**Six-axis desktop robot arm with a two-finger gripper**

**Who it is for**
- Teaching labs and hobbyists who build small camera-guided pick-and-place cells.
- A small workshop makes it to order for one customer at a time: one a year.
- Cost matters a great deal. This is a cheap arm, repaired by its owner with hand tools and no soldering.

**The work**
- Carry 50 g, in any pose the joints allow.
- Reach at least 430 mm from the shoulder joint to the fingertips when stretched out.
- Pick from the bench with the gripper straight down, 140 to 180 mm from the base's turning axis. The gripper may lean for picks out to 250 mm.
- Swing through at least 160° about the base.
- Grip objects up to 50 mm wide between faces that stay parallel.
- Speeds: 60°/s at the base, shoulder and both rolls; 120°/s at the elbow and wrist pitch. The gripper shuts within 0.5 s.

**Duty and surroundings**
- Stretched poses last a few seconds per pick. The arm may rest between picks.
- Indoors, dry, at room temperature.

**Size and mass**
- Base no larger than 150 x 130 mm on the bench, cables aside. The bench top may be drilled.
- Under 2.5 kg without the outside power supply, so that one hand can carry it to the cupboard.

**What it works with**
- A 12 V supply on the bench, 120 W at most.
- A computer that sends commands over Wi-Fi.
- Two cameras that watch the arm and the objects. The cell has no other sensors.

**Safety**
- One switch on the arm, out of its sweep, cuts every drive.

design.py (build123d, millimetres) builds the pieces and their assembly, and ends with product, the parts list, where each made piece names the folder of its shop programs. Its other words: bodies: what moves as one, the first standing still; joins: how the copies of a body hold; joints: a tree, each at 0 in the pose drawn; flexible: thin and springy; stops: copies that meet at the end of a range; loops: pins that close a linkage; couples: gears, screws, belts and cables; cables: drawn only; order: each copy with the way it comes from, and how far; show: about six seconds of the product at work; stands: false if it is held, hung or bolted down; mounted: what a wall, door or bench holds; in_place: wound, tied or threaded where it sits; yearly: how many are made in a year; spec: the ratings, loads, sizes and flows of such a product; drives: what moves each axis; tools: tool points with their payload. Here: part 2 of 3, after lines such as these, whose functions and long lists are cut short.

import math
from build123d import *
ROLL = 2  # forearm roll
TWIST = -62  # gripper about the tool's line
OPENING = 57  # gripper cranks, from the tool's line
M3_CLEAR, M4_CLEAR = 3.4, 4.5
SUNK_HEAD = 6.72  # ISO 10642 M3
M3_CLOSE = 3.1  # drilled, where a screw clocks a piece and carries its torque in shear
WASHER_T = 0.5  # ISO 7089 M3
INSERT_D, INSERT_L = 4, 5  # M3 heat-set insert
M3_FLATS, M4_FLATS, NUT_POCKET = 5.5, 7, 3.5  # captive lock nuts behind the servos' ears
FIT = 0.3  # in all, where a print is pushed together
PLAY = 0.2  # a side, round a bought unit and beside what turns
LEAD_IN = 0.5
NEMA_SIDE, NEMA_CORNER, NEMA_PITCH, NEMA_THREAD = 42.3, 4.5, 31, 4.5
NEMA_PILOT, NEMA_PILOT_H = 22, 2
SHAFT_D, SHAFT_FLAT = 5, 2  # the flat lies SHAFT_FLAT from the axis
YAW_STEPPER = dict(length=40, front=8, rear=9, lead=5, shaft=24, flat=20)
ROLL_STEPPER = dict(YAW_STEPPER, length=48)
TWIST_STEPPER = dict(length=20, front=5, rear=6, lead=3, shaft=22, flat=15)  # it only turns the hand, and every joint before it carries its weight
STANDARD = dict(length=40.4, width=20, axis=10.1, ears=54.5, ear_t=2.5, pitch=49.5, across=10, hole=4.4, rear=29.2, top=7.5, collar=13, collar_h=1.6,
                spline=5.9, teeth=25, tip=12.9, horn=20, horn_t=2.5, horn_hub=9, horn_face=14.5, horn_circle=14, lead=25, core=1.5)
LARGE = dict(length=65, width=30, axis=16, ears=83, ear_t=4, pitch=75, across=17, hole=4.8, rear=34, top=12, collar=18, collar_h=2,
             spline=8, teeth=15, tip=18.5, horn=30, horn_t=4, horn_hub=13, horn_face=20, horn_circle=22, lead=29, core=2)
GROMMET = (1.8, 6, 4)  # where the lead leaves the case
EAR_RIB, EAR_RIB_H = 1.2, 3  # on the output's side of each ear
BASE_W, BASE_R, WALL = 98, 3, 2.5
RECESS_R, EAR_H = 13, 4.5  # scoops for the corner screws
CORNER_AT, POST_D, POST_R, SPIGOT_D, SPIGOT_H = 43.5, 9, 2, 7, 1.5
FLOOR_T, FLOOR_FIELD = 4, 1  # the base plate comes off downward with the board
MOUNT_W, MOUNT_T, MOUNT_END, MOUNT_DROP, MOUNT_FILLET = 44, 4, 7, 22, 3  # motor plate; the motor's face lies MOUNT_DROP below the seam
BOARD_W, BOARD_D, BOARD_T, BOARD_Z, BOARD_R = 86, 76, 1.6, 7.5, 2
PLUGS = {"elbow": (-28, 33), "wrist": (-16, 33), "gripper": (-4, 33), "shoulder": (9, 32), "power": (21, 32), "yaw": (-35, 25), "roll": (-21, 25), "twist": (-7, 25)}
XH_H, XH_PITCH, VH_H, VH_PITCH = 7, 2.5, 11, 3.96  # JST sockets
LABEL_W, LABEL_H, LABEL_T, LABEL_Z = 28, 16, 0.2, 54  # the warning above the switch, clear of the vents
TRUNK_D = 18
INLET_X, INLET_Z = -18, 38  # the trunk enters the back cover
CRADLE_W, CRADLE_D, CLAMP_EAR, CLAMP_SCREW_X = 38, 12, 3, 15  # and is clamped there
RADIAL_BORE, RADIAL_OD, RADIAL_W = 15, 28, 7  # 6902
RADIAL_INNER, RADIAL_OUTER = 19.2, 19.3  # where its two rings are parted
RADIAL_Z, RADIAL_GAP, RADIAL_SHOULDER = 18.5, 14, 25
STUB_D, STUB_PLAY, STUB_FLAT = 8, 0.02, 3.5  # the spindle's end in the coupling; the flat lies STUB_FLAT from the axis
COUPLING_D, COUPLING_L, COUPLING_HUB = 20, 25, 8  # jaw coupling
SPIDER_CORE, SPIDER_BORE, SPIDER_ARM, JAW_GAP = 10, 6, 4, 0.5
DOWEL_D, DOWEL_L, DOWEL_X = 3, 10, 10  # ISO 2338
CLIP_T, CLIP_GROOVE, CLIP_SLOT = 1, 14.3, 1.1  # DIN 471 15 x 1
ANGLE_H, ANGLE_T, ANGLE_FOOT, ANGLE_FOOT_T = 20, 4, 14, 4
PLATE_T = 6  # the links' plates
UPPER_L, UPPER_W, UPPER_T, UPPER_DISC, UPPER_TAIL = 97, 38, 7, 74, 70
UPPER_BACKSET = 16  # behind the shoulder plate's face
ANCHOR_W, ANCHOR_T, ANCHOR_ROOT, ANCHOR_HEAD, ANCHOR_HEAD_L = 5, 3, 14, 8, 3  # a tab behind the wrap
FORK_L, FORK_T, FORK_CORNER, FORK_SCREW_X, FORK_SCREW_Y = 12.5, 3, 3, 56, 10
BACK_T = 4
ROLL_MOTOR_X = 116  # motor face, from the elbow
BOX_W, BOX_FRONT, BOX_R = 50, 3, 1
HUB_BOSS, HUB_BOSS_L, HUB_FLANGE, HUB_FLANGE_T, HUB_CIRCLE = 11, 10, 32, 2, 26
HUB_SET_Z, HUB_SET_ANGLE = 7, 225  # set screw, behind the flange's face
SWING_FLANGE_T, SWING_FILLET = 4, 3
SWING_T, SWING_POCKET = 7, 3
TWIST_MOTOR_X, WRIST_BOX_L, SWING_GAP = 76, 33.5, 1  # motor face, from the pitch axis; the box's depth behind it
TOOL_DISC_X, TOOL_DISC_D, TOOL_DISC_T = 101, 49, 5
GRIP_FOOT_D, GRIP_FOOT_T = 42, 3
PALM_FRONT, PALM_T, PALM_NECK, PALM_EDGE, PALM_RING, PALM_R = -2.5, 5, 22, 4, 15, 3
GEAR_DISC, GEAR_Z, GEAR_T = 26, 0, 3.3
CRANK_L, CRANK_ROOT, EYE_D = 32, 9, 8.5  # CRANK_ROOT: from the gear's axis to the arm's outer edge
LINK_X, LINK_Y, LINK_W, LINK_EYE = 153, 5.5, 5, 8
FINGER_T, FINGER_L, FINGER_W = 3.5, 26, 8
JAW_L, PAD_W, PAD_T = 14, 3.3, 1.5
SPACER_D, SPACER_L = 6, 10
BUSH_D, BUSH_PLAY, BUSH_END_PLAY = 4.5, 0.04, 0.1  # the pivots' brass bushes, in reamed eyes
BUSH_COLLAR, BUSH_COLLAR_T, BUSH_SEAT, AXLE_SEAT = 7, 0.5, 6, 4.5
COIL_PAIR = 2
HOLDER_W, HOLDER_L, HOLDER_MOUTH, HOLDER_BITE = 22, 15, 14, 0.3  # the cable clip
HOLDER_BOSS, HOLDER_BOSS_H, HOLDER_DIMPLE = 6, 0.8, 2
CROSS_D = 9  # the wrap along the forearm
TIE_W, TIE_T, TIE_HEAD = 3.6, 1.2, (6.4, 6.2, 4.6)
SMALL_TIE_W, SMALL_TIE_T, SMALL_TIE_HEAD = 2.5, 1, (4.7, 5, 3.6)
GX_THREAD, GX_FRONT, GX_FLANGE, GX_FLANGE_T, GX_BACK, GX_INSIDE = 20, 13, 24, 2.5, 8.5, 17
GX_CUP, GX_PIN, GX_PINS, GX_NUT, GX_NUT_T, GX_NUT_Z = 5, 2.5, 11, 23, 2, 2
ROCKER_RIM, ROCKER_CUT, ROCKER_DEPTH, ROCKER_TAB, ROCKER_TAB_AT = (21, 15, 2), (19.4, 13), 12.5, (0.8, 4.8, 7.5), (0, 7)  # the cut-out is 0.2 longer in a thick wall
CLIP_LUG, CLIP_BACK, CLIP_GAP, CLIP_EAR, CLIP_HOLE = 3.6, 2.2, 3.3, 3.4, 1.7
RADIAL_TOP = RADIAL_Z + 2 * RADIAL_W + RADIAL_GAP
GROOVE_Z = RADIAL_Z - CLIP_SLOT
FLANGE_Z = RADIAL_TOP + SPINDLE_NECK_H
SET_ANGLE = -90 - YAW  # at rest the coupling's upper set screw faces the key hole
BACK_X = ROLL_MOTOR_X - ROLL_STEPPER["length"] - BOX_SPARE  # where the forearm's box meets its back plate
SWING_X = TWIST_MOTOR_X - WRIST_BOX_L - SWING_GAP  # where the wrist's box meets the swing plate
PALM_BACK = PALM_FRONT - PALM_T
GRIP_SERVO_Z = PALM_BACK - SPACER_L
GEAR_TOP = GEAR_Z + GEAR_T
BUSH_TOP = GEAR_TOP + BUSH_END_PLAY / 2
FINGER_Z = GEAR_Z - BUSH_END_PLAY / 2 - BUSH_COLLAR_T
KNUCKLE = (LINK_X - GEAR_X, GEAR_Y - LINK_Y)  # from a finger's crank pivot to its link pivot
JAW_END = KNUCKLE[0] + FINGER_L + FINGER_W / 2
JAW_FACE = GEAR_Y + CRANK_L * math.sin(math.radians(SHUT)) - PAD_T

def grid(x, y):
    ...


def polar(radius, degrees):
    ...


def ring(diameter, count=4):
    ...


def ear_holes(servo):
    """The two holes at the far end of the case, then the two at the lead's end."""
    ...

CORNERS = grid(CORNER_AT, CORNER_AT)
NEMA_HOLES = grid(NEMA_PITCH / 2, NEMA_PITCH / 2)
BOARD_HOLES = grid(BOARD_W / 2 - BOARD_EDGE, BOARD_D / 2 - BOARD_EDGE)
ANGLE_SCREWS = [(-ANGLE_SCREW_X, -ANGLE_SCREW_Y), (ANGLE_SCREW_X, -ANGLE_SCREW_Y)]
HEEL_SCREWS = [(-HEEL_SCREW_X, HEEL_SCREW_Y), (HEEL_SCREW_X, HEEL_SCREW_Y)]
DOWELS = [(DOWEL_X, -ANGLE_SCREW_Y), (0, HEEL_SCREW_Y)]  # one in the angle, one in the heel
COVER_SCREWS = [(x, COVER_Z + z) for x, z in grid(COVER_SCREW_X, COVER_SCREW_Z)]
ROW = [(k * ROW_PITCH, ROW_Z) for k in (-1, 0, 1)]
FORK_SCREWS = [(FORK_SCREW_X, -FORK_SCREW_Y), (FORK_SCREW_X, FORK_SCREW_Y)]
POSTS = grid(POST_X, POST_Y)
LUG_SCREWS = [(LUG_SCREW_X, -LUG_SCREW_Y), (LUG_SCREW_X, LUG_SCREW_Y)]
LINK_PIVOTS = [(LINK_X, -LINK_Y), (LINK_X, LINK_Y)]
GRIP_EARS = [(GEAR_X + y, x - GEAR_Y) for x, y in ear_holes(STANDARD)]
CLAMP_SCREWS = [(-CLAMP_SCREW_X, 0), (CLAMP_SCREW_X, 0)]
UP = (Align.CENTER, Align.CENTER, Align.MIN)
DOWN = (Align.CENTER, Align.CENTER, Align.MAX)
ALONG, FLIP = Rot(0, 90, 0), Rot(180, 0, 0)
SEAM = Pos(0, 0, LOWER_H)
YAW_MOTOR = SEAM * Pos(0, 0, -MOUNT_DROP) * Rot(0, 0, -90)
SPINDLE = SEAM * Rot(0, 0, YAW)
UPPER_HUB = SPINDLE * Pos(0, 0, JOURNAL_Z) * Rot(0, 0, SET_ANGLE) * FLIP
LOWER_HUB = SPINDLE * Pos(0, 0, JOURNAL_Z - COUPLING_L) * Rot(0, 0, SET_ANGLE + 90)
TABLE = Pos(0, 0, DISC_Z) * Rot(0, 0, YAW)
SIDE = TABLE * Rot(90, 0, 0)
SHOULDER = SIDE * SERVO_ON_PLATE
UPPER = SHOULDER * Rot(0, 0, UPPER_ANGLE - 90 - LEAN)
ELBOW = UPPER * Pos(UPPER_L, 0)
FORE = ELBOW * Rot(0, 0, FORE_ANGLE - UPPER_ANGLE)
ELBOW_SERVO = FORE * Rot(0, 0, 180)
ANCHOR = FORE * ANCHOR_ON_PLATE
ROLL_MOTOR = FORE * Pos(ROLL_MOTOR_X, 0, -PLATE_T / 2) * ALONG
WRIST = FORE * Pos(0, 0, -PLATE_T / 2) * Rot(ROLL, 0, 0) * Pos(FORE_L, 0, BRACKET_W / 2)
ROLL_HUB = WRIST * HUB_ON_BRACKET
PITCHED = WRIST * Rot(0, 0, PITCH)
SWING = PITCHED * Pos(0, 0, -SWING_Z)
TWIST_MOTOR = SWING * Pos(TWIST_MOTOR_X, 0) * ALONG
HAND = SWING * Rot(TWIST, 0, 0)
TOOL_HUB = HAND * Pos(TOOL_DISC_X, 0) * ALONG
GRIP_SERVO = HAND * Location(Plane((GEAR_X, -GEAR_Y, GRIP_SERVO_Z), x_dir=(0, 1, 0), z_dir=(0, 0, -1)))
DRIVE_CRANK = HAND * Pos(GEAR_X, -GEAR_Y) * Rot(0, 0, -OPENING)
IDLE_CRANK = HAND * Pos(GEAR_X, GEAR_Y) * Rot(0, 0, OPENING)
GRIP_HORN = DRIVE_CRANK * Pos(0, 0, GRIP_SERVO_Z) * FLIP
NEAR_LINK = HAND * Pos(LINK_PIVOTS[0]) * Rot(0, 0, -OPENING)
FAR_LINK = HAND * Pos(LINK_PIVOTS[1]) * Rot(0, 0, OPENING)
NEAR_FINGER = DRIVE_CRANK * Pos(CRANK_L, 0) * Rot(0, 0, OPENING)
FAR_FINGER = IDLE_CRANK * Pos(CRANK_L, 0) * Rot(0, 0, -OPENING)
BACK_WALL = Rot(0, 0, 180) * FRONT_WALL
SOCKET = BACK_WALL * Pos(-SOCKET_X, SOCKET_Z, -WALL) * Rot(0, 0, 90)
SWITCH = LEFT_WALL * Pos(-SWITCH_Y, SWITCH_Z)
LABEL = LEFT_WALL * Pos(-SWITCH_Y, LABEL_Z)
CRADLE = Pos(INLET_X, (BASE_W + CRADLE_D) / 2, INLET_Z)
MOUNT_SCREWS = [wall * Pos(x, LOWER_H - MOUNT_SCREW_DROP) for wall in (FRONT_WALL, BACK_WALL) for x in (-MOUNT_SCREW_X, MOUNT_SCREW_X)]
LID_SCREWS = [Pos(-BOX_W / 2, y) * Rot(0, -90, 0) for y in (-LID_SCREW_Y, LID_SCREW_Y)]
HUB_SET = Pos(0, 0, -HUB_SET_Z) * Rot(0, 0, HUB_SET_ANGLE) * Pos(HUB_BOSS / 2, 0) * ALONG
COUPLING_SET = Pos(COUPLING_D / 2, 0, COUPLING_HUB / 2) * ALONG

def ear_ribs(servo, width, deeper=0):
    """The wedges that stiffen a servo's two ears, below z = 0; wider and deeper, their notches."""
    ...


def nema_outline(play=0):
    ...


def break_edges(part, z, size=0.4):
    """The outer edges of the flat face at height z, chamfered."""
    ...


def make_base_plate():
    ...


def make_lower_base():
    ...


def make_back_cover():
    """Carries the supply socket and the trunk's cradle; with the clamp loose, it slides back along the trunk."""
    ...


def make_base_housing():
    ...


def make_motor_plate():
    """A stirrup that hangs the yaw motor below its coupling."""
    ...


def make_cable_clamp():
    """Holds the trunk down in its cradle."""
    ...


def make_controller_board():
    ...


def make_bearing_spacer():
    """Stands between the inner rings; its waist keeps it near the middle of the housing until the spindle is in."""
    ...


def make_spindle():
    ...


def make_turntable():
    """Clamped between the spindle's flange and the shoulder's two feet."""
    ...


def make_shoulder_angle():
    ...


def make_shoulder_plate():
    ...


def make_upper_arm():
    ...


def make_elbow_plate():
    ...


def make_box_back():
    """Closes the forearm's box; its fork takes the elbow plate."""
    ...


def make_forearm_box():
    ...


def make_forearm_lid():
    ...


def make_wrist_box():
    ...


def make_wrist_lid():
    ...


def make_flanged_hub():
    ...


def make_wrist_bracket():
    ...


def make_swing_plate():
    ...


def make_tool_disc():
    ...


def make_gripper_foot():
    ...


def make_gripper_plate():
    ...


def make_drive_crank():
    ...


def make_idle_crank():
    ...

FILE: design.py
def make_guide_link():
    with BuildPart() as link:
        with BuildSketch(Plane.XY.offset(GEAR_Z)):
            Rectangle(CRANK_L, LINK_W, align=(Align.MIN, Align.CENTER))
            with Locations((0, 0), (CRANK_L, 0)):
                Circle(LINK_EYE / 2)
                Circle(BUSH_D / 2, mode=Mode.SUBTRACT)
        extrude(amount=GEAR_T)
    return link.part


def make_finger_layer():
    """Two of these make a finger; turned over, they make the other."""
    x, y = KNUCKLE
    with BuildPart() as finger:
        with BuildSketch():
            SlotCenterPoint((x / 2, y / 2), KNUCKLE, EYE_D)
            SlotCenterPoint((x + FINGER_L / 2, y), (x + FINGER_L, y), FINGER_W)
            Polygon((JAW_END - JAW_L - FINGER_W / 2, y), (JAW_END, y), (JAW_END, JAW_FACE), (JAW_END - JAW_L, JAW_FACE), align=None)  # jaw
            with Locations((0, 0), KNUCKLE):
                Circle(BUSH_D / 2, mode=Mode.SUBTRACT)
            with Locations((x + FINGER_L, y)):
                Circle(M3_CLEAR / 2, mode=Mode.SUBTRACT)
        extrude(amount=FINGER_T / 2, both=True)
    return finger.part


def make_jaw_pad():
    with BuildPart() as pad:
        Box(JAW_L, PAD_W, PAD_T, align=UP)
    return pad.part


def bush_profile(seat, top):
    """Radius and height of a bush's corners. Its screw clamps the collar's underside, z = 0, to a finger or the plate, and the eye runs free above the collar."""
    shank, collar = (BUSH_D - BUSH_PLAY) / 2, BUSH_COLLAR / 2
    return [(shank - PLAY, -seat), (shank, PLAY - seat), (shank, 0), (collar, 0), (collar, BUSH_COLLAR_T), (shank, BUSH_COLLAR_T), (shank, top - PLAY), (shank - PLAY, top)]


def collared_bush(seat, top):
    with BuildPart() as bush:
        with BuildSketch(Plane.XZ):
            Polygon((M3_CLOSE / 2, -seat), *bush_profile(seat, top), (M3_CLOSE / 2, top), align=None)
        revolve(axis=Axis.Z)
    return bush.part


def make_pivot_bush():
    return collared_bush(BUSH_SEAT, BUSH_TOP - FINGER_Z)


def make_axle_bush():
    return collared_bush(AXLE_SEAT, BUSH_TOP - PALM_FRONT)


def make_cable_clip():
    """Snaps round the trunk and gathers its six leads."""
    with BuildPart() as clip:
        with BuildSketch() as section:
            RectangleRounded(HOLDER_W, HOLDER_W, 2.5)
            Circle(TRUNK_D / 2 - HOLDER_BITE, mode=Mode.SUBTRACT)
            Rectangle(HOLDER_MOUTH, HOLDER_W, align=(Align.CENTER, Align.MIN), mode=Mode.SUBTRACT)
            chamfer(section.vertices().group_by(Axis.Y)[-1].sort_by(Axis.X)[1:3], 1.5)
        extrude(amount=HOLDER_L / 2, both=True)
        with Locations(Pos(0, -HOLDER_W / 2) * Rot(90, 0, 0)):
            Cone(HOLDER_BOSS / 2, HOLDER_BOSS / 2 - HOLDER_BOSS_H, HOLDER_BOSS_H, align=UP)
            Cylinder(HOLDER_DIMPLE / 2, HOLDER_BOSS_H, align=UP, mode=Mode.SUBTRACT)
    return clip.part


# ---- Bought units
def make_stepper_caps(stepper):
    length = stepper["length"]
    with BuildPart() as caps:
        extrude(nema_outline(), amount=-stepper["front"])
        Cylinder(NEMA_PILOT / 2, NEMA_PILOT_H, align=UP)
        with Locations((0, 0, NEMA_PILOT_H)):
            CounterBoreHole(SHAFT_D / 2 + 0.1, 4.5, 0.6, NEMA_PILOT_H + stepper["front"] - 1)
        with Locations(*NEMA_HOLES):
            Hole(1.5, NEMA_THREAD)
        extrude(Pos(0, 0, -length) * nema_outline(), amount=stepper["rear"])
        with Locations((0, -NEMA_SIDE / 2, stepper["lead"] - length)):
            Box(6.3, 4, 3.5, mode=Mode.SUBTRACT)  # the leads come out here
        with Locations(*[(x, y, -length) for x, y in NEMA_HOLES]):
            Cylinder(2.8, 1.2, align=UP, mode=Mode.SUBTRACT)  # over the case screws
    return caps.part


def make_stepper_stator(stepper):
    with BuildPart() as stator:
        extrude(Pos(0, 0, -stepper["front"]) * nema_outline(), amount=stepper["front"] + stepper["rear"] - stepper["length"])
    return stator.part


def make_stepper_shaft(stepper):
    with BuildPart() as shaft:
        with Locations((0, 0, stepper["shaft"])):
            Cylinder(SHAFT_D / 2, stepper["shaft"] + stepper["front"] - 1.2, align=DOWN)
        chamfer(shaft.edges().group_by(Axis.Z)[-1], 0.3)
        with Locations((SHAFT_FLAT, 0, stepper["shaft"])):
            Box(SHAFT_D, SHAFT_D, stepper["flat"], align=(Align.MIN, Align.CENTER, Align.MAX), mode=Mode.SUBTRACT)
    return shaft.part


def spider_outline():
    with BuildSketch() as outline:
        for angle in (45, -45):
            Rectangle(COUPLING_D, SPIDER_ARM, rotation=angle)
        Circle(SPIDER_CORE / 2)
    return outline.sketch


def make_coupling_hub(bore):
    """Its outer face lies at z = 0, its two jaws on the y axis, its set screw on +x."""
    with BuildPart() as hub:
        Cylinder(COUPLING_D / 2, COUPLING_HUB, align=UP)
        with BuildSketch(Plane.XY.offset(COUPLING_HUB)):
            Circle(COUPLING_D / 2)
            add(spider_outline(), mode=Mode.SUBTRACT)
            with Locations((-COUPLING_D / math.sqrt(2), 0), (COUPLING_D / math.sqrt(2), 0)):
                Rectangle(COUPLING_D, COUPLING_D, rotation=45, mode=Mode.SUBTRACT)
        extrude(amount=COUPLING_L - 2 * COUPLING_HUB - JAW_GAP)
        Hole(bore / 2)
        with Locations(COUPLING_SET):
            Hole(2, COUPLING_D / 2)  # M4
    return hub.part


def make_coupling_spider():
    with BuildPart() as spider:
        with BuildSketch():
            add(spider_outline())
            Circle(COUPLING_D / 2, mode=Mode.INTERSECT)
            Circle(SPIDER_BORE / 2, mode=Mode.SUBTRACT)
        extrude(amount=COUPLING_L - 2 * COUPLING_HUB - JAW_GAP)
    return spider.part


def make_servo_case(servo):
    """The output points to -z, the lead leaves at +x."""
    length, width, middle = servo["length"], servo["width"], servo["axis"] - servo["length"] / 2
    with BuildPart() as case:
        with BuildSketch(Plane.XY.offset(-servo["top"])):
            with Locations((middle, 0)):
                RectangleRounded(length, width, width / 14)
        extrude(amount=servo["top"] + servo["rear"])
        break_edges(case, servo["rear"], 0.7)
        for z in (servo["ear_t"] + 3, servo["lead"] - 2.5):  # seams between top, middle and rear cover
            with BuildSketch(Plane.XY.offset(z)):
                with Locations((middle, 0)):
                    Rectangle(length + 1, width + 1)
                    RectangleRounded(length - 0.6, width - 0.6, width / 14, mode=Mode.SUBTRACT)
            extrude(amount=0.3, mode=Mode.SUBTRACT)
        with BuildSketch():
            with Locations((middle, 0)):
                RectangleRounded(servo["ears"], width - 1.5, width / 10)
            with Locations(*ear_holes(servo)):
                Circle(servo["hole"] / 2, mode=Mode.SUBTRACT)
            with Locations(*[(middle + x, y) for x, y in grid(servo["ears"] / 2, servo["across"] / 2)]):
                Rectangle(servo["ears"] - servo["pitch"], servo["hole"] / 2, mode=Mode.SUBTRACT)  # the holes are open to the ear's end
        extrude(amount=servo["ear_t"])
        add(ear_ribs(servo, EAR_RIB))
        with Locations((0, 0, -servo["top"])):
            Cylinder(servo["collar"] / 2, servo["collar_h"], align=DOWN)
            with Locations((-0.6 * servo["collar"], 0)):
                Cylinder(0.38 * servo["collar"], servo["collar_h"] / 2, align=DOWN)  # over the middle gear
        with Locations(Pos(0, 0, -servo["top"] - servo["collar_h"]) * FLIP):
            Hole(servo["spline"] / 2 + 0.1, servo["top"])
        with Locations((servo["axis"], 0, servo["lead"])):
            Box(*GROMMET, align=(Align.MIN, Align.CENTER, Align.CENTER))
        with Locations(*[(middle + x, y, servo["rear"] - 1.2) for x, y in grid(length / 2 - width / 6.5, width / 2 - width / 6.5)]):  # the four case screws
            Cylinder(width / 9.5, 1.2, align=UP, mode=Mode.SUBTRACT)
            Cone(width / 11.5, width / 15, 1, align=UP)
            for angle in (0, 90):
                Box(width / 10, 0.4, 1, rotation=(0, 0, angle), align=UP, mode=Mode.SUBTRACT)
    return case.part


def spline_outline(servo):
    with BuildSketch() as teeth:
        Polygon(*[polar(servo["spline"] / 2 * (1 - 0.09 * (k % 2)), k * 180 / servo["teeth"]) for k in range(2 * servo["teeth"])], align=None)
    return teeth.sketch


def make_servo_output(servo):
    root = servo["top"] + servo["collar_h"] + LEAD_IN
    with BuildPart() as output:
        with Locations((0, 0, -root)):
            Cylinder(servo["spline"] / 2, servo["top"], align=UP)
        extrude(Pos(0, 0, -root) * spline_outline(servo), amount=root - servo["tip"])
        with Locations(Pos(0, 0, -servo["tip"]) * FLIP):
            Hole(1.5, 6)
    return output.part


def make_servo_horn(servo):
    root = servo["top"] + servo["collar_h"] + LEAD_IN
    with BuildPart() as horn:
        with Locations((0, 0, -servo["horn_face"])):
            Cylinder(servo["horn"] / 2, servo["horn_t"], align=UP)
            Cylinder(servo["horn_hub"] / 2, servo["horn_face"] - root, align=UP)
        extrude(Pos(0, 0, -root) * spline_outline(servo), amount=root - servo["tip"], mode=Mode.SUBTRACT)
        Hole(1.6)
        with Locations(*ring(servo["horn_circle"])):
            Hole(1.5)
    return horn.part


def make_bearing_ring(bore, outside):
    with BuildPart() as race:
        Cylinder(outside / 2, RADIAL_W, align=UP)
        Hole(bore / 2)
    return race.part


def make_circlip():
    inner, across = CLIP_GROOVE / 2, (CLIP_GAP + CLIP_EAR) / 2
    down = math.sqrt((inner + CLIP_LUG - CLIP_HOLE) ** 2 - across**2)
    with BuildPart() as clip:
        with BuildSketch():
            with Locations((0, 0.2 * CLIP_BACK)):
                Circle(inner + 0.8 * CLIP_BACK)
            with Locations((-across, -0.6 * inner), (across, -0.6 * inner)):
                Rectangle(CLIP_EAR, inner + CLIP_LUG, align=(Align.CENTER, Align.MAX))
            Circle(inner + CLIP_LUG, mode=Mode.INTERSECT)
            Circle(inner, mode=Mode.SUBTRACT)
            Rectangle(CLIP_GAP, inner + 2 * CLIP_LUG, align=(Align.CENTER, Align.MAX), mode=Mode.SUBTRACT)
            with Locations((-across, -down), (across, -down)):
                Circle(CLIP_HOLE / 2, mode=Mode.SUBTRACT)
        extrude(amount=CLIP_T)
    return clip.part


def make_socket_shell():
    with BuildPart() as shell:
        with Locations((0, 0, -GX_BACK)):
            Cylinder(GX_THREAD / 2, GX_BACK + GX_FRONT, align=UP)
        chamfer(shell.faces().sort_by(Axis.Z)[-1].edges(), 0.4)
        Cylinder(GX_FLANGE / 2, GX_FLANGE_T, align=DOWN)
        Hole(GX_INSIDE / 2)
        with Locations((0, GX_INSIDE / 2)):
            Box(2.2, 1.2, GX_FRONT, align=UP, mode=Mode.SUBTRACT)  # keyway
    return shell.part


def make_socket_insert():
    with BuildPart() as insert:
        with Locations((0, 0, -GX_BACK)):
            Cylinder(GX_INSIDE / 2, GX_BACK + 1, align=UP)
        with Locations(*ring(GX_PINS, 2)):
            Hole(GX_PIN / 2)
    return insert.part


def make_socket_pins():
    with BuildPart() as pins:
        with Locations(*[(x, y, -GX_BACK - GX_CUP) for x, y in ring(GX_PINS, 2)]):
            Cylinder(GX_PIN / 2, GX_CUP + GX_BACK + GX_FRONT - 2, align=UP)
            chamfer(pins.faces().group_by(Axis.Z)[-1].edges(), 0.2 * GX_PIN)
            Cylinder(0.32 * GX_PIN, GX_CUP - 0.5, align=UP, mode=Mode.SUBTRACT)  # solder cups
    return pins.part


def make_socket_nut():
    with BuildPart() as nut:
        with BuildSketch(Plane.XY.offset(GX_NUT_Z)):
            RegularPolygon(GX_NUT / 2, 6, major_radius=False)
            Circle(GX_THREAD / 2 + 0.04, mode=Mode.SUBTRACT)
        extrude(amount=GX_NUT_T)
    return nut.part


def make_switch():
    length, width, rim = ROCKER_RIM
    end = ROCKER_CUT[0] / 2 - PLAY
    with BuildPart() as switch:
        with BuildSketch():
            RectangleRounded(length, width, 1)
        extrude(amount=rim)
        Box(2 * end, ROCKER_CUT[1] - 2 * PLAY, ROCKER_DEPTH, align=DOWN)
        with BuildSketch(Plane.XZ):  # snap wedges
            Polygon((end, -WALL + 0.2), (end + 0.75, -WALL - 0.4), (end, -0.65 * ROCKER_DEPTH), align=None)
            mirror(about=Plane.YZ)
        extrude(amount=3, both=True)
        with BuildSketch(Plane.XZ):  # rocker, on
            Polygon((-8, rim), (8, rim), (8, rim + 0.3), (0, rim + 0.5), (-7, rim + 3), align=None)
        extrude(amount=5.5, both=True)
        with Locations(*[(x, 0, -ROCKER_DEPTH) for x in ROCKER_TAB_AT]):
            Box(*ROCKER_TAB, align=DOWN)
    return switch.part


def make_switch_label():
    with BuildPart() as label:
        with BuildSketch():
            RectangleRounded(LABEL_W, LABEL_H, 1)
        extrude(amount=LABEL_T)
    return label.part


def make_cable_tie():
    r = TRUNK_D / 2
    with BuildPart() as tie:
        Cylinder(r + TIE_T, TIE_W)
        Hole(r)
        with Locations((0, r + TIE_HEAD[2] / 2)):
            Box(TIE_HEAD[0], TIE_HEAD[2], TIE_HEAD[1])
    return tie.part


def make_forearm_tie():
    """Round the cross branch and the elbow plate's tab, which run along x."""
    r = CROSS_D / 2
    x, y = polar(r, -math.degrees(math.atan((r - ANCHOR_W / 2) / (r + ANCHOR_T))))
    with BuildSketch(Plane.YZ) as bundle:
        Polygon((-ANCHOR_W / 2, -ANCHOR_T), (ANCHOR_W / 2, -ANCHOR_T), (x, r + y), (-x, r + y), align=None)
        Circle(r, align=(Align.CENTER, Align.MIN))
    with BuildPart() as tie:
        extrude(offset(bundle.sketch, SMALL_TIE_T, mode=Mode.PRIVATE), amount=SMALL_TIE_W / 2, both=True)
        with Locations((0, 0, -ANCHOR_T - SMALL_TIE_T / 2)):
            Box(*SMALL_TIE_HEAD, align=DOWN)
        extrude(bundle.sketch, amount=SMALL_TIE_W, both=True, mode=Mode.SUBTRACT)
    return tie.part


# ---- Standard parts. A screw's origin is on the face that bears, and its shank points to -z.
def make_screw(d, length, head, height, top, key=None, point=0.0):
    """head and top: diameters at the foot and the crown of the head; a negative height is a countersunk head; key: hexagon socket, else a cross recess."""
    tip = [(d / 10, -length), (d / 2, point - length)] if point else [(0.38 * d, -length), (d / 2, 0.12 * d - length)]
    with BuildPart() as screw:
        with BuildSketch(Plane.XZ):
            with BuildLine():
                if height < 0:
                    Polyline((0, 0), (0, -length), *tip, (d / 2, height), (head / 2, 0), close=True)
                else:
                    rim = (head / 2, height * (0.45 if top > head / 2 else 0.15))
                    Polyline((top / 2, height), (0, height), (0, -length), *tip, (d / 2, 0), (head / 2, 0), rim)
                    RadiusArc(rim, (top / 2, height), -0.4 * head)
            make_face()
        revolve(axis=Axis.Z)
        with BuildSketch(Plane.XY.offset(max(height, 0))):
            if key:
                RegularPolygon(key / 2, 6, major_radius=False)
            else:
                Rectangle(head / 2, d / 4)
                Rectangle(d / 4, head / 2)
        extrude(amount=-0.6 * abs(height), mode=Mode.SUBTRACT)
    return screw.part


def make_pan_screw(length):
    return make_screw(3, length, 5.6, 2.4, 3.2)  # ISO 7045 M3


def make_button_screw(length):
    return make_screw(3, length, 5.7, 1.65, 2.5, key=2)  # ISO 7380 M3


def make_sunk_screw(length):
    return make_screw(3, length, SUNK_HEAD, -1.86, 0, key=2)  # ISO 10642 M3


def make_tapping_screw(d, length):
    return make_screw(d, length, 1.9 * d, 0.83 * d, 1.25 * d, point=0.8 * d)


def make_set_screw(d, length):
    with BuildPart() as screw:
        Cylinder(d / 2, length, align=DOWN)
        chamfer(screw.edges().group_by(Axis.Z)[0], 0.12 * d)
        with BuildSketch():
            RegularPolygon(d / 4, 6, major_radius=False)
        extrude(amount=-0.39 * length, mode=Mode.SUBTRACT)
    return screw.part


def make_nut(d, flats, height, collar=0.0):
    with BuildPart() as nut:
        with BuildSketch():
            RegularPolygon(flats / 2, 6, major_radius=False)
        extrude(amount=height)
        if collar:
            with Locations((0, 0, height)):
                Cone(0.47 * flats, 0.4 * flats, collar, align=UP)
        Hole(d / 2)
    return nut.part


def make_dowel():
    with BuildPart() as dowel:
        Cylinder(DOWEL_D / 2, DOWEL_L, align=UP)
        chamfer(dowel.edges().filter_by(GeomType.CIRCLE), DOWEL_D / 10)
    return dowel.part


def make_sleeve(bore, outside, length, align=UP):
    with BuildPart() as sleeve:
        Cylinder(outside / 2, length, align=align)
        Hole(bore / 2)
    return sleeve.part


# ---- Places and directions in the product's frame
def at(frame, x=0, y=0, z=0):
    return [round(v, 3) for v in (frame * Pos(x, y, z)).position]


def way(frame, x=0, y=0, z=1):
    return [round(v, 5) for v in ((frame * Pos(x, y, z)).position - frame.position).normalized()]


def spots(frame, points, z=0, under=False):
    """Places at height z of a frame; under: turned over, for what goes in from below."""
    return [frame * Pos(x, y, z) * (FLIP if under else Pos()) for x, y in points]


def across(origin, toward):
    """A frame in the arm's side view whose z points from one place to another."""
    return SIDE * Location(Plane(origin, x_dir=Vector(0, 0, -1).cross(Vector(toward) - Vector(origin)), z_dir=Vector(toward) - Vector(origin)))


# The trunk, in the arm's side view: from the tie, through the clip, to behind the base
TIE_AT, HOLDER_AT, TRUNK_ON = (-118, 41, 3), (-99, 19, -15), (-77, -8, -37)

if __name__ == "__main__":
    insert = make_sleeve(3, INSERT_D, INSERT_L, DOWN)
    lock_nut = make_nut(3, M3_FLATS, 2.4, 1.6)
    washer = make_sleeve(3.2, 7, WASHER_T)
    pan = {n: make_pan_screw(n) for n in (6, 8, 10, 12, 16)}
    button = {n: make_button_screw(n) for n in (6, 8, 10, 12, 16, 20)}
    finger, pad, link, bush, hub = make_finger_layer(), make_jaw_pad(), make_guide_link(), make_pivot_bush(), make_flanged_hub()
    case, output, horn = make_servo_case(STANDARD), make_servo_output(STANDARD), make_servo_horn(STANDARD)
    on_flat = Rot(0, 0, HUB_SET_ANGLE)
    radial = [SEAM * Pos(0, 0, z) for z in (RADIAL_Z, RADIAL_TOP - RADIAL_W)]
    inner_ring, outer_ring = make_bearing_ring(RADIAL_BORE, RADIAL_INNER), make_bearing_ring(RADIAL_OUTER, RADIAL_OD)
    finger_back = FINGER_Z - 2 * FINGER_T
    layers = [f * Pos(0, 0, z) * turned for f, turned in ((NEAR_FINGER, Pos()), (FAR_FINGER, FLIP)) for z in (FINGER_Z - FINGER_T / 2, finger_back + FINGER_T / 2)]
    pivots = [HAND * Pos(p) for p in LINK_PIVOTS]
    knuckles = [NEAR_FINGER, NEAR_FINGER * Pos(KNUCKLE), FAR_FINGER, FAR_FINGER * Pos(KNUCKLE[0], -KNUCKLE[1])]
    tips = [knuckle * Pos(FINGER_L, 0) for knuckle in knuckles[1::2]]
    under_pivots = [p * Pos(0, 0, z) * FLIP for places, z in ((pivots, PALM_BACK), (knuckles, finger_back), ([IDLE_CRANK], PALM_BACK)) for p in places]
    on_horns = [spots(f, ring(s["horn_circle"]), z, True) for f, s, z in ((UPPER, LARGE, -UPPER_BACKSET - UPPER_T), (ELBOW, STANDARD, -UPPER_BACKSET - UPPER_T), (SWING, STANDARD, -SWING_T / 2))]
    on_washer = Pos(0, 0, WASHER_T)
    assembly = Compound(children=[
        Pos() * make_base_plate(),  # Base plate-1
        *[p * insert for p in spots(Pos(), BOARD_HOLES, BOARD_Z)],  # Board insert
        Pos(0, 0, BOARD_Z) * make_controller_board(),  # Controller board-1
        *[p * pan[6] for p in spots(Pos(), BOARD_HOLES, BOARD_Z + BOARD_T)],  # Board screw
        Pos() * make_lower_base(),  # Lower base-1
        *[p * insert for p in spots(SEAM, CORNERS, SPIGOT_H) + spots(Pos(), CORNERS, FLOOR_T, True)],  # Corner insert
        *[p * make_sunk_screw(10) for p in spots(Pos(), CORNERS, 0, True)],  # Floor screw
        Pos() * make_back_cover(),  # Back cover-1
        *[p * make_tapping_screw(2.9, 9.5) for p in spots(BACK_WALL, COVER_SCREWS)],  # Cover screw
        SOCKET * make_socket_shell(),  # Socket shell-1
        SOCKET * make_socket_insert(),  # Socket insulator-1
        SOCKET * make_socket_pins(),  # Socket pins-1
        SOCKET * Pos(0, 0, WALL - GX_NUT_Z) * make_socket_nut(),  # Socket nut-1
        SWITCH * make_switch(),  # Power switch-1
        LABEL * make_switch_label(),  # Switch label-1
        CRADLE * make_cable_clamp(),  # Cable clamp-1
        *[p * make_tapping_screw(2.9, 9.5) for p in spots(CRADLE, CLAMP_SCREWS, CLAMP_EAR)],  # Clamp screw
        SEAM * make_motor_plate(),  # Motor plate-1
        *[p * Pos(0, 0, -WALL - FIT / 2) * insert for p in MOUNT_SCREWS],  # Plate insert
        *[p * button[8] for p in MOUNT_SCREWS],  # Plate screw
        YAW_MOTOR * make_stepper_caps(YAW_STEPPER),  # Yaw motor caps-1
        YAW_MOTOR * make_stepper_stator(YAW_STEPPER),  # Yaw motor stator-1
        SPINDLE * Pos(0, 0, -MOUNT_DROP) * Rot(0, 0, SET_ANGLE + 90) * make_stepper_shaft(YAW_STEPPER),  # Yaw motor shaft-1
        *[p * button[8] for p in spots(SEAM, NEMA_HOLES, MOUNT_T - MOUNT_DROP)],  # Yaw motor screw
        LOWER_HUB * make_coupling_hub(SHAFT_D),  # Coupling motor hub-1
        LOWER_HUB * Pos(0, 0, COUPLING_HUB) * make_coupling_spider(),  # Coupling spider-1
        UPPER_HUB * make_coupling_hub(STUB_D),  # Coupling spindle hub-1
        *[f * COUPLING_SET * Pos(0, 0, flat + 6 - COUPLING_D / 2) * make_set_screw(4, 6) for f, flat in ((LOWER_HUB, SHAFT_FLAT), (UPPER_HUB, STUB_FLAT))],  # Coupling screw
        SEAM * make_base_housing(),  # Base housing-1
        *[p * button[8] for p in spots(SEAM, CORNERS, EAR_H)],  # Corner screw
        *[p * outer_ring for p in radial],  # Bearing outer ring
        *[p * inner_ring for p in radial],  # Bearing inner ring
        SEAM * Pos(0, 0, RADIAL_Z + RADIAL_W) * make_bearing_spacer(),  # Bearing spacer-1
        SPINDLE * make_spindle(),  # Spindle-1
        SPINDLE * Pos(0, 0, GROOVE_Z) * Rot(0, 0, 180) * make_circlip(),  # Circlip-1
        *[p * make_dowel() for p in spots(SPINDLE, DOWELS, FLANGE_Z)],  # Dowel
        TABLE * make_turntable(),  # Turntable-1
        TABLE * make_shoulder_angle(),  # Shoulder angle-1
        *[p * make_sunk_screw(12) for p in spots(TABLE, ANGLE_SCREWS + HEEL_SCREWS, ANGLE_FOOT_T)],  # Foot screw
        SIDE * make_shoulder_plate(),  # Shoulder plate-1
        *[p * make_sunk_screw(16) for p in spots(SIDE, ROW, ANGLE_T)],  # Shoulder bolt
        *[p * lock_nut for p in spots(SIDE, ROW, -PLATE_T, True)],  # Shoulder nut
        SHOULDER * make_servo_case(LARGE),  # Shoulder servo case-1
        UPPER * make_servo_output(LARGE),  # Shoulder servo output-1
        UPPER * make_servo_horn(LARGE),  # Large horn-1
        *[p * make_screw(4, 12, 7.6, 2.2, 3.3, key=2.5) for p in spots(SHOULDER, ear_holes(LARGE), LARGE["ear_t"])],  # Large ear screw
        *[p * Rot(0, 0, 30) * make_nut(4, M4_FLATS, 3.2, 1.8) for p in spots(SHOULDER, ear_holes(LARGE), NUT_POCKET - PLATE_T, True)],  # Large ear nut
        UPPER * make_upper_arm(),  # Upper arm-1
        *[p * washer for places in on_horns for p in places],  # Horn washer
        *[p * on_washer * pan[8] for p in on_horns[0]],  # Shoulder horn screw
        *[p * on_washer * pan[12] for p in on_horns[1]],  # Elbow horn screw
        FORE * make_elbow_plate(),  # Elbow plate-1
        *[p * case for p in (ELBOW_SERVO, WRIST)],  # Joint servo case
        *[p * output for p in (ELBOW, PITCHED)],  # Joint servo output
        *[p * horn for p in (ELBOW, PITCHED, GRIP_HORN)],  # Horn
        *[p * Pos(0, 0, -s["horn_face"]) * FLIP * pan[6] for p, s in ((UPPER, LARGE), (ELBOW, STANDARD), (PITCHED, STANDARD), (GRIP_HORN, STANDARD))],  # Spline screw
        *[p * pan[10] for p in spots(ELBOW_SERVO, ear_holes(STANDARD), STANDARD["ear_t"])],  # Elbow ear screw
        *[p * pan[10] for p in spots(WRIST, ear_holes(STANDARD), STANDARD["ear_t"])],  # Wrist ear screw
        *[p * Rot(0, 0, 30) * lock_nut for f in (ELBOW_SERVO, WRIST) for p in spots(f, ear_holes(STANDARD), NUT_POCKET - PLATE_T, True)],  # Ear nut
        ROLL_MOTOR * Pos(0, 0, BACK_X - ROLL_MOTOR_X) * make_box_back(),  # Box back-1
        *[p * button[16] for p in spots(FORE, FORK_SCREWS, FORK_T)],  # Fork screw
        *[p * lock_nut for p in spots(FORE, FORK_SCREWS, -PLATE_T - FORK_T, True)],  # Fork nut
        *[p * make_screw(2.5, 16, 5, -1.25, 0, point=3) for p in spots(ROLL_MOTOR, POSTS, BACK_X - BACK_T - ROLL_MOTOR_X, True)],  # Back screw
        ROLL_MOTOR * make_forearm_box(),  # Forearm box-1
        ROLL_MOTOR * make_forearm_lid(),  # Forearm lid-1
        ROLL_MOTOR * make_stepper_caps(ROLL_STEPPER),  # Roll motor caps-1
        ROLL_MOTOR * make_stepper_stator(ROLL_STEPPER),  # Roll motor stator-1
        ROLL_MOTOR * Rot(0, 0, ROLL) * on_flat * make_stepper_shaft(ROLL_STEPPER),  # Roll motor shaft-1
        *[p * button[6] for f in (ROLL_MOTOR, TWIST_MOTOR) for p in spots(f, NEMA_HOLES, BOX_FRONT)],  # Motor screw
        *[f * p * make_tapping_screw(2.2, 6.5) for f in (ROLL_MOTOR, TWIST_MOTOR) for p in LID_SCREWS],  # Lid screw

        ROLL_HUB * hub,  # Roll hub-1
        TOOL_HUB * hub,  # Tool hub-1
        *[p * HUB_SET * Pos(0, 0, SHAFT_FLAT + 4 - HUB_BOSS / 2) * make_set_screw(3, 4) for p in (ROLL_HUB, TOOL_HUB)],  # Hub set screw
        WRIST * make_wrist_bracket(),  # Wrist bracket-1
        *[p * insert for p in spots(ROLL_HUB, ring(HUB_CIRCLE), 0, True)],  # Bracket insert
        *[p * pan[6] for p in spots(ROLL_HUB, ring(HUB_CIRCLE), -HUB_FLANGE_T, True)],  # Bracket screw
        SWING * make_swing_plate(),  # Swing plate-1
        *[p * on_washer * pan[8] for p in on_horns[2]],  # Wrist horn screw
        *[p * make_tapping_screw(2.9, 13) for p in spots(TWIST_MOTOR, POSTS, SWING_X - SWING_FLANGE_T - TWIST_MOTOR_X, True)],  # Swing screw
        TWIST_MOTOR * make_wrist_box(),  # Wrist box-1
        TWIST_MOTOR * make_wrist_lid(),  # Wrist lid-1
        TWIST_MOTOR * make_stepper_caps(TWIST_STEPPER),  # Twist motor caps-1
        TWIST_MOTOR * make_stepper_stator(TWIST_STEPPER),  # Twist motor stator-1
        TWIST_MOTOR * Rot(0, 0, TWIST) * on_flat * make_stepper_shaft(TWIST_STEPPER),  # Twist motor shaft-1
        TOOL_HUB * make_tool_disc(),  # Tool disc-1
        HAND * make_gripper_foot(),  # Gripper foot-1
        *[p * pan[16] for p in spots(TOOL_HUB, ring(HUB_CIRCLE), -HUB_FLANGE_T, True)],  # Tool bolt
        *[p * lock_nut for p in spots(TOOL_HUB, ring(HUB_CIRCLE), TOOL_DISC_T + GRIP_FOOT_T)],  # Tool nut
        HAND * make_gripper_plate(),  # Gripper plate-1
        *[p * insert for p in spots(HAND, LUG_SCREWS, PALM_FRONT, True)],  # Lug insert
        *[p * button[12] for p in spots(HAND, LUG_SCREWS, PALM_BACK, True)],  # Lug screw
        GRIP_SERVO * case,  # Gripper servo case-1
        GRIP_HORN * output,  # Gripper servo output-1
        *[p * make_sleeve(3, SPACER_D, SPACER_L) for p in spots(HAND, GRIP_EARS, GRIP_SERVO_Z)],  # Servo spacer
        *[p * button[10] for p in spots(HAND, GRIP_EARS, PALM_FRONT)],  # Spacer screw
        *[p * pan[6] for p in spots(HAND, GRIP_EARS, GRIP_SERVO_Z - STANDARD["ear_t"], True)],  # Gripper ear screw
        DRIVE_CRANK * make_drive_crank(),  # Drive crank-1
        *[p * button[10] for p in spots(DRIVE_CRANK, ring(STANDARD["horn_circle"], 2), GEAR_TOP)],  # Crank screw
        IDLE_CRANK * make_idle_crank(),  # Idle crank-1
        IDLE_CRANK * Pos(0, 0, PALM_FRONT) * make_axle_bush(),  # Axle bush-1
        *[p * link for p in (NEAR_LINK, FAR_LINK)],  # Guide link
        *[p * finger for p in layers],  # Finger layer
        *[p * Pos(JAW_END - JAW_L / 2, JAW_FACE) * Rot(-90, 0, 0) * pad for p in layers],  # Jaw pad
        *[p * Pos(0, 0, FINGER_Z) * bush for p in pivots + knuckles],  # Pivot bush
        *[p * Pos(0, 0, BUSH_TOP) * button[20] for p in pivots + knuckles + [IDLE_CRANK]],  # Pivot screw
        *[p * washer for p in under_pivots],  # Pivot washer
        *[p * on_washer * lock_nut for p in under_pivots],  # Pivot nut
        *[p * Pos(0, 0, FINGER_Z) * button[12] for p in tips],  # Tip screw
        *[p * Pos(0, 0, finger_back) * FLIP * lock_nut for p in tips],  # Tip nut
        across(HOLDER_AT, TRUNK_ON) * make_cable_clip(),  # Cable clip-1
        across(TIE_AT, HOLDER_AT) * make_cable_tie(),  # Cable tie-1
        ANCHOR * make_forearm_tie(),  # Forearm tie-1
    ])


def copies(piece, last, first=1):
    return [f"{piece}-{k}" for k in range(first, last + 1)]


def printed(folder, material="PLA", finish="silver paint"):
    return {"folder": folder, "material": material, "finish": finish}


def tapped(d, pitch, start, end, male=False):
    return {"male": male, "d": d, "pitch": pitch, "from": list(start), "to": list(end)}


def stepper(name, sizes, amps, torque, grams, caps=53):
    unit = f"NEMA 17 stepper motor 42 x {sizes['length']}, D shaft 5, {amps} A, {torque} N m"
    return {f"{name} caps": {"bought": unit, "material": "die-cast aluminium", "finish": "aluminium", "grams": caps, "threads": [tapped(3, 0.5, (x, y, 0), (x, y, -NEMA_THREAD)) for x, y in NEMA_HOLES]},
            f"{name} stator": {"bought": unit, "material": "laminated steel", "finish": "black paint", "grams": grams - caps - 4},
            f"{name} shaft": {"bought": unit, "material": "stainless steel 303", "finish": "ground steel", "grams": 4}}


def coupling_hub(bore, grams):
    return {"bought": f"jaw coupling hub, {COUPLING_D} across, bore {bore}, M4 set screw", "material": "aluminium", "finish": "aluminium", "grams": grams,
            "threads": [tapped(4, 0.7, at(COUPLING_SET), at(COUPLING_SET, z=(bore - COUPLING_D) / 2))]}


def hobby_servo(name, unit, servo, grams):
    return {f"{name} case": {"bought": unit, "material": "pa6, glass-filled", "finish": "black plastic", "grams": grams - 2},
            f"{name} output": {"bought": unit, "material": "steel", "finish": "bright steel", "grams": 2, "threads": [tapped(3, 0.5, (0, 0, -servo["tip"]), (0, 0, 6 - servo["tip"]))]}}


def disc_horn(servo, grams):
    face = -servo["horn_face"]
    return {"bought": f"aluminium servo disc horn {servo['horn']} mm, {servo['teeth']} teeth", "material": "aluminium", "finish": "aluminium", "grams": grams,
            "threads": [tapped(3, 0.5, (x, y, face), (x, y, face + servo["horn_t"])) for x, y in ring(servo["horn_circle"])]}


def put(names, source, travel=30):
    return {"put": [names] if isinstance(names, str) else names, "from": source, "travel": travel}


def group(name, first, *steps):
    return {"group": name, "steps": [{"put": [first] if isinstance(first, str) else first}, *steps]}


def hinge(name, on, moves, frame, limits=None, sense=1):
    return {"name": name, "type": "hinge", "on": on, "moves": moves, "at": at(frame), "axis": way(frame, z=sense), **({"range": limits} if limits else {})}


def cable(d, finish, points):
    """points: body, place and heading; one without a heading runs from the point before it to the one after it."""
    places = [Vector(point[1]) for point in points]
    legs = [(b - a).normalized() for a, b in zip(places, places[1:])]
    headings = [Vector(point[2]) if point[2:] else a + b for point, a, b in zip(points, legs[:1] + legs, legs + legs[-1:])]
    return {"d": d, "finish": finish, "through": [[*point[:2], [round(v, 3) for v in heading.normalized()]] for point, heading in zip(points, headings)]}


def lead(d, colours, frame, points, pitch=XH_PITCH):
    """A motor's cores side by side: along the frame's y where they leave the motor, and at the plug's pitch on the board."""
    cores = []
    for k, colour in enumerate(colours):
        place = k - (len(colours) - 1) / 2
        shifts = [Vector(way(frame, 0, 1, 0)) * place * d] * (len(points) - 1) + [Vector(place * pitch, 0, 0)]
        cores.append(cable(d, f"{colour} plastic", [(body, [round(v, 2) for v in Vector(point) + shift], *heading) for (body, point, *heading), shift in zip(points, shifts)]))
    return cores


def servo_lead(body, frame, route, colours=("brown", "red", "orange"), servo=STANDARD, pitch=XH_PITCH):
    return lead(servo["core"], colours, frame, [(body, at(frame, servo["axis"] + GROMMET[0], 0, servo["lead"]), way(frame, 1, 0, 0)), *route], pitch)


def stepper_lead(body, frame, sizes, heading, route):
    outlet = (body, at(frame, 0, -NEMA_SIDE / 2, sizes["lead"] - sizes["length"]), way(frame, *heading))
    return lead(COIL_PAIR, ("black", "blue"), frame * Rot(0, 0, 90) * Rot(45, 0, 0), [outlet, *route], 2 * XH_PITCH)


def side(body, *points):
    """Places in the arm's side view; three more numbers give a heading."""
    return [(body, at(SIDE, *point[:3]), *([way(SIDE, *point[3:])] if point[3:] else [])) for point in points]


def plug(name, height=XH_H, x=0):
    return [("base", [PLUGS[name][0] + x, PLUGS[name][1], BOARD_Z + BOARD_T + height], BELOW)]


def inlet(x, z, *onward):
    """From the trunk's end through the back cover, x and z from the inlet's middle, and on through the base."""
    return [("base", [INLET_X + x, BASE_W / 2 - WALL / 2, INLET_Z + z], FRONT), *[("base", list(point)) for point in onward]]


def inside(*points):
    return [("base", list(place), heading) for place, heading in points]


def pivot_sets(last, first=1):
    return [copy for piece in ("bush", "screw", "washer", "nut") for copy in copies(f"Pivot {piece}", last, first)]


def motor(name):
    return [f"{name} caps-1", f"{name} stator-1", f"{name} shaft-1"]


ABOVE, BELOW, FRONT, BEHIND, LEFT, RIGHT = [0, 0, 1], [0, 0, -1], [0, -1, 0], [0, 1, 0], [-1, 0, 0], [1, 0, 0]
NEAR, FAR = way(SIDE), way(SIDE, z=-1)
FORE_OUT, FORE_BACK = way(ROLL_MOTOR), way(ROLL_MOTOR, z=-1)
WRIST_NEAR, WRIST_FAR = way(WRIST), way(WRIST, z=-1)
TOOL_OUT, TOOL_BACK = way(TWIST_MOTOR), way(TWIST_MOTOR, z=-1)
GEAR_SIDE, SERVO_SIDE = way(HAND), way(HAND, z=-1)
TOOL_POINT = at(HAND, LINK_X + polar(CRANK_L, OPENING)[0] + FINGER_L, 0, FINGER_Z - FINGER_T)
GX20 = {"bought": "GX aviation connector, 20 mm panel socket, 2 pins, 250 V, 10 A"}
# Set screws, and the screws in horns, spacers, spindle and inserts, take a threadlocker that is safe on plastics; it is listed as no join
BRIGHT = {
    "TAPPING 2.9x9.5": ["Clamp screw", "Cover screw"], "TAPPING 2.9x13": ["Swing screw"], "WOOD 2.5x16": ["Back screw"],
    "ISO7380 M3x6": ["Motor screw"], "ISO7380 M3x8": ["Plate screw", "Yaw motor screw", "Corner screw"], "ISO7380 M3x10": ["Spacer screw", "Crank screw"],
    "ISO7380 M3x12": ["Lug screw", "Tip screw"], "ISO7380 M3x16": ["Fork screw"], "ISO7380 M3x20": ["Pivot screw"],
    "ISO10642 M3x10": ["Floor screw"], "ISO10642 M3x12": ["Foot screw"], "ISO10642 M3x16": ["Shoulder bolt"],
    "ISO7045 M3x6": ["Board screw", "Spline screw"], "ISO7045 M3x8": ["Shoulder horn screw", "Wrist horn screw"], "ISO7045 M3x10": ["Elbow ear screw"],
    "ISO7045 M3x12": ["Elbow horn screw"], "ISO7045 M3x16": ["Tool bolt"], "ISO7089 M3": ["Horn washer", "Pivot washer"],
    "ISO10511 M3": ["Shoulder nut", "Ear nut", "Fork nut", "Tool nut", "Pivot nut", "Tip nut"], "ISO10511 M4": ["Large ear nut"],
}
BLACK = {"TAPPING 2.2x6.5": ["Lid screw"], "ISO7380 M4x12": ["Large ear screw"], "ISO7045 M3x6": ["Bracket screw", "Gripper ear screw"], "ISO7045 M3x10": ["Wrist ear screw"]}
INSERTS = [("Board insert", 4, "Base plate-1"), ("Corner insert", 8, "Lower base-1"), ("Plate insert", 4, "Motor plate-1"),
           ("Bracket insert", 4, "Wrist bracket-1"), ("Lug insert", 2, "Gripper foot-1")]
PRESSED = [("Bearing outer ring", 2, "Base housing-1"), ("Bearing inner ring", 2, "Spindle-1"), ("Dowel", 2, "Spindle-1")]
STANDARD_PARTS = {
    f"INSERT M3x{INSERT_L}": [piece for piece, _, _ in INSERTS],
    f"ISO2338 {DOWEL_D}x{DOWEL_L}": ["Dowel"], "ISO4026 M3x4": ["Hub set screw"], "ISO4026 M4x6": ["Coupling screw"], "BEARING 6902": ["Bearing outer ring", "Bearing inner ring"],
}

# The wrapped branches of the harness, in the arm's side view. Each has the slack for its own joints in a bow that stands out on the servos' side
# Branch    Between                   Length  Straight line in the worst pose
# gripper   servo and forearm tie     365     290
# twist     stepper and forearm tie   255     215
# wrist     servo and knot            290     270
# cross     forearm tie and knot      115     110
# shoulder  servo and knot            110     90
# elbow     servo and knot            75      65
KNOT = side("upper arm", TIE_AT)
ANCHORED = [("forearm", at(ANCHOR, 0, 0, CROSS_D / 2), way(ANCHOR, -1, 0, 0))]
LOOP_X, LOOP_Y, LOOP_R, LOOP_HEIGHTS = 45, 200, 3 * TRUNK_D + 6, (38, 18, 9, 11)  # a turn of slack behind the base serves yaw and shoulder
LOOP = [("base", at(frame, 0, -LOOP_R), way(frame, 1, 0, 0)) for k, z in enumerate(LOOP_HEIGHTS) for frame in [Pos(LOOP_X, LOOP_Y, z) * Rot(0, 0, 90 * k)]]
TRUNK = KNOT + side("upper arm", HOLDER_AT) + side("turntable", TRUNK_ON) + LOOP + [("base", at(CRADLE, 0, CRADLE_D / 2), FRONT)]
WRIST_BRANCH = side("wrist", (30, 195, 53), (10, 170, 60)) + side("forearm", (-22, 133, 84), (-62, 97, 88)) + side("upper arm", (-97, 67, 52))
JOINED = side("forearm", (-56, 107, 12, -0.95, 0, -0.3))
CROSS_BRANCH = ANCHORED + side("forearm", (-114, 91, 28, -0.05, -0.65, 0.75)) + side("upper arm", (-115, 46, 21, -0.15, -0.35, -0.95))
TWIST_BARE = side("swing", (21, 141, 16, -0.15, -0.1, 1), (18, 139, 72, -0.1, -0.1, 1))
TWIST_BRANCH = side("wrist", (2, 128, 96, -0.8, -0.55, 0.3)) + side("forearm", (-26, 111, 72, 0, -0.1, -1), (-28, 110, 42, -0.15, -0.05, -1)) + JOINED
GRIPPER_BRANCH = (side("hand", (29, 68, 1, -0.45, 0, 0.9), (19, 73, 45, 0, 0.2, 1)) + side("swing", (19, 83, 104, 0, 0.15, 1))
                  + side("wrist", (-2, 101, 130, -0.85, 0.55, 0)) + side("forearm", (-23, 111, 104, 0, -0.1, -1), (-26, 104, 44, -0.1, -0.05, -1)) + JOINED)
ROUND_SERVO = [("hand", at(GRIP_SERVO, STANDARD["axis"] + x, 0, STANDARD["rear"] + z), way(GRIP_SERVO, *heading)) for x, z, heading in ((7, 1, (0, 0, 1)), (1, 6.5, (-1, 0, 0)))]
SHOULDER_BRANCH = side("turntable", (-61, 92, 34, -0.7, -0.6, 0.4), (-81, 73, 43, -0.75, -0.65, 0.1)) + side("upper arm", (-104, 53, 27, -0.5, -0.4, -0.8))
ELBOW_BRANCH = side("forearm", (-144, 86, 27, 0.45, -0.85, 0.2)) + side("upper arm", (-131, 63, 26))

# Slack inside the base, to draw the cover back; the trunk's leads take theirs from the opened clamp
YAW_LOOP = inside(((-33, 10, 33), [-0.2, 1, 0.3]), ((-35, 25, 26), BELOW))
TO_SWITCH = inside(((26, 10, 53), FRONT), ((34, 2, 56), RIGHT), ((42, 10, 54), BEHIND), ((42, 18, 45), BELOW), ((42, 10, 36), FRONT), ((32, -16, 36), [-0.3, -1, 0]), ((20, -26, 36), LEFT))
FROM_SWITCH = inside(((20, -33, 36), RIGHT), ((37, -16, 29), BEHIND), ((27, 23, 30), [-0.3, 1, 0]))
MINUS_LOOP = inside(((26, 4, 34.5), FRONT), ((28, -4, 42.5), ABOVE), ((31, 4, 50), BEHIND), ((29, 18, 43), [-0.4, 0.7, -0.6]), ((19, 28, 31), [-0.2, 0.5, -1]))
CUPS = [("base", at(SOCKET, x, 0, -GX_BACK - GX_CUP), FRONT) for x, _ in ring(GX_PINS, 2)]
TABS = [at(SWITCH, x, 0, -ROCKER_DEPTH - ROCKER_TAB[2]) for x in ROCKER_TAB_AT]

product = {
    "name": "Six-axis desktop robot arm",
    "yearly": 1,
    "pieces": {
        "Base plate": printed("base_plate", "PETG"),
        "Lower base": printed("lower_base", "PETG"),
        "Back cover": printed("back_cover", "PETG"),
        "Base housing": printed("base_housing", "PETG"),
        "Motor plate": printed("motor_plate", "PETG"),
        "Cable clamp": printed("cable_clamp"),
        "Controller board": {"folder": "controller_board", "material": "FR4", "finish": "green plastic"},
        "Bearing spacer": printed("bearing_spacer", "PETG", "grey plastic"),
        "Spindle": {"folder": "spindle", "material": "aluminium 6061-T6", "finish": "aluminium"},
        "Turntable": printed("turntable", "PETG"),
        "Shoulder angle": printed("shoulder_angle"),
        "Shoulder plate": printed("shoulder_plate", "PETG"),
        "Upper arm": printed("upper_arm"),
        "Elbow plate": printed("elbow_plate", "PETG"),
        "Box back": printed("box_back", "PETG"),
        "Forearm box": printed("forearm_box", "PETG"),
        "Forearm lid": printed("forearm_lid", "PETG"),
        "Roll hub": {"folder": "roll_hub", "material": "free-cutting steel 11SMnPb30", "finish": "blackened steel"},
        "Tool hub": {"folder": "tool_hub", "material": "aluminium 6061-T6", "finish": "aluminium"},
        "Wrist bracket": printed("wrist_bracket"),
        "Swing plate": printed("swing_plate", "PETG"),
        "Wrist box": printed("wrist_box", "PETG"),
        "Wrist lid": printed("wrist_lid", "PETG"),
        "Tool disc": printed("tool_disc"),
        "Gripper foot": printed("gripper_foot"),
        "Gripper plate": printed("gripper_plate"),
        "Drive crank": {"folder": "drive_crank", "material": "aluminium 6061-T6", "finish": "aluminium"},
        "Idle crank": {"folder": "idle_crank", "material": "aluminium 6061-T6", "finish": "aluminium"},
        "Guide link": printed("guide_link"),
        "Finger layer": printed("finger_layer"),
        "Jaw pad": {"folder": "jaw_pad", "material": "rubber NBR", "finish": "light grey rubber"},
        "Pivot bush": {"folder": "pivot_bush", "material": "brass C360", "finish": "brass"},
        "Axle bush": {"folder": "axle_bush", "material": "brass C360", "finish": "brass"},
        "Cable clip": printed("cable_clip", "PETG", "grey plastic"),
        **stepper("Yaw motor", YAW_STEPPER, 1.5, 0.42, 230),
        **stepper("Roll motor", ROLL_STEPPER, 1.5, 0.53, 360),
        **stepper("Twist motor", TWIST_STEPPER, 1, 0.14, 130, caps=34),
        **hobby_servo("Shoulder servo", "hobby servo 70 kg cm, 65 x 30 x 48, 6 V 6 A, 180 deg, 6.9 N m", LARGE, 160),
        **hobby_servo("Joint servo", "hobby servo standard 25 kg cm, 6 V 2.3 A, 270 deg, 2.45 N m", STANDARD, 57),
        **hobby_servo("Gripper servo", "hobby servo standard 13 kg cm, 6 V 1.4 A, 180 deg, 1.27 N m", STANDARD, 55),
        "Large horn": disc_horn(LARGE, 7),
        "Horn": disc_horn(STANDARD, 2),
        "Coupling motor hub": coupling_hub(SHAFT_D, 7),
        "Coupling spindle hub": coupling_hub(STUB_D, 6.5),
        "Coupling spider": {"bought": f"jaw coupling spider, {COUPLING_D} across, 98 Shore A, 2 N m", "material": "TPU", "finish": "red rubber", "grams": 1.3},
        "Circlip": {"bought": "shaft circlip DIN 471 15 x 1, groove 14.3 x 1.1", "material": "spring steel", "finish": "blackened spring steel", "grams": 0.7, "flexible": True},
        "Socket shell": {**GX20, "material": "zinc alloy, nickel plated", "finish": "nickel", "grams": 15, "threads": [tapped(GX_THREAD, 1, (0, 0, 0), (0, 0, GX_FRONT), True)]},
        "Socket insulator": {**GX20, "material": "phenolic", "finish": "black plastic", "grams": 2.4},
        "Socket pins": {**GX20, "material": "brass, silver plated", "finish": "brass", "grams": 1.5},
        "Socket nut": {"bought": "panel nut M20 x 1, 23 across flats, 2 thick", "material": "brass, nickel plated", "finish": "nickel", "grams": 2.4,
                       "threads": [tapped(GX_THREAD, 1, (0, 0, GX_NUT_Z), (0, 0, GX_NUT_Z + GX_NUT_T))]},
        "Power switch": {"bought": "rectangular rocker switch 21 x 15, cut-out 19.2 x 13, 1-pole, 10 A, 4.8 mm push-on tabs", "material": "pa66", "finish": "black plastic", "grams": 4},
        "Switch label": {"bought": f"self-adhesive vinyl label {LABEL_W} x {LABEL_H}, printed: Arm sinks when off. Keep hands from under it", "material": "PVC", "finish": "orange plastic", "grams": 0.1},
        "Servo spacer": {"bought": "aluminium round spacer M3 x 10, threaded, outside 6", "material": "aluminium", "finish": "plain aluminium", "grams": 0.6,
                         "threads": [tapped(3, 0.5, (0, 0, 0), (0, 0, SPACER_L))]},
        "Forearm tie": {"bought": "cable tie 2.5 x 100, nylon, 80 N", "material": "pa66", "finish": "orange plastic", "grams": 0.3, "flexible": True},
        "Cable tie": {"bought": "cable tie 3.6 x 140, nylon, 180 N", "material": "pa66", "finish": "natural white nylon", "grams": 0.7, "flexible": True},
        **{name: {"bought": size, "finish": "blackened steel"} for size, names in BLACK.items() for name in names},
        **{name: {"bought": size, "finish": "zinc steel"} for size, names in BRIGHT.items() for name in names},
        **{name: {"bought": size} for size, names in STANDARD_PARTS.items() for name in names},
    },
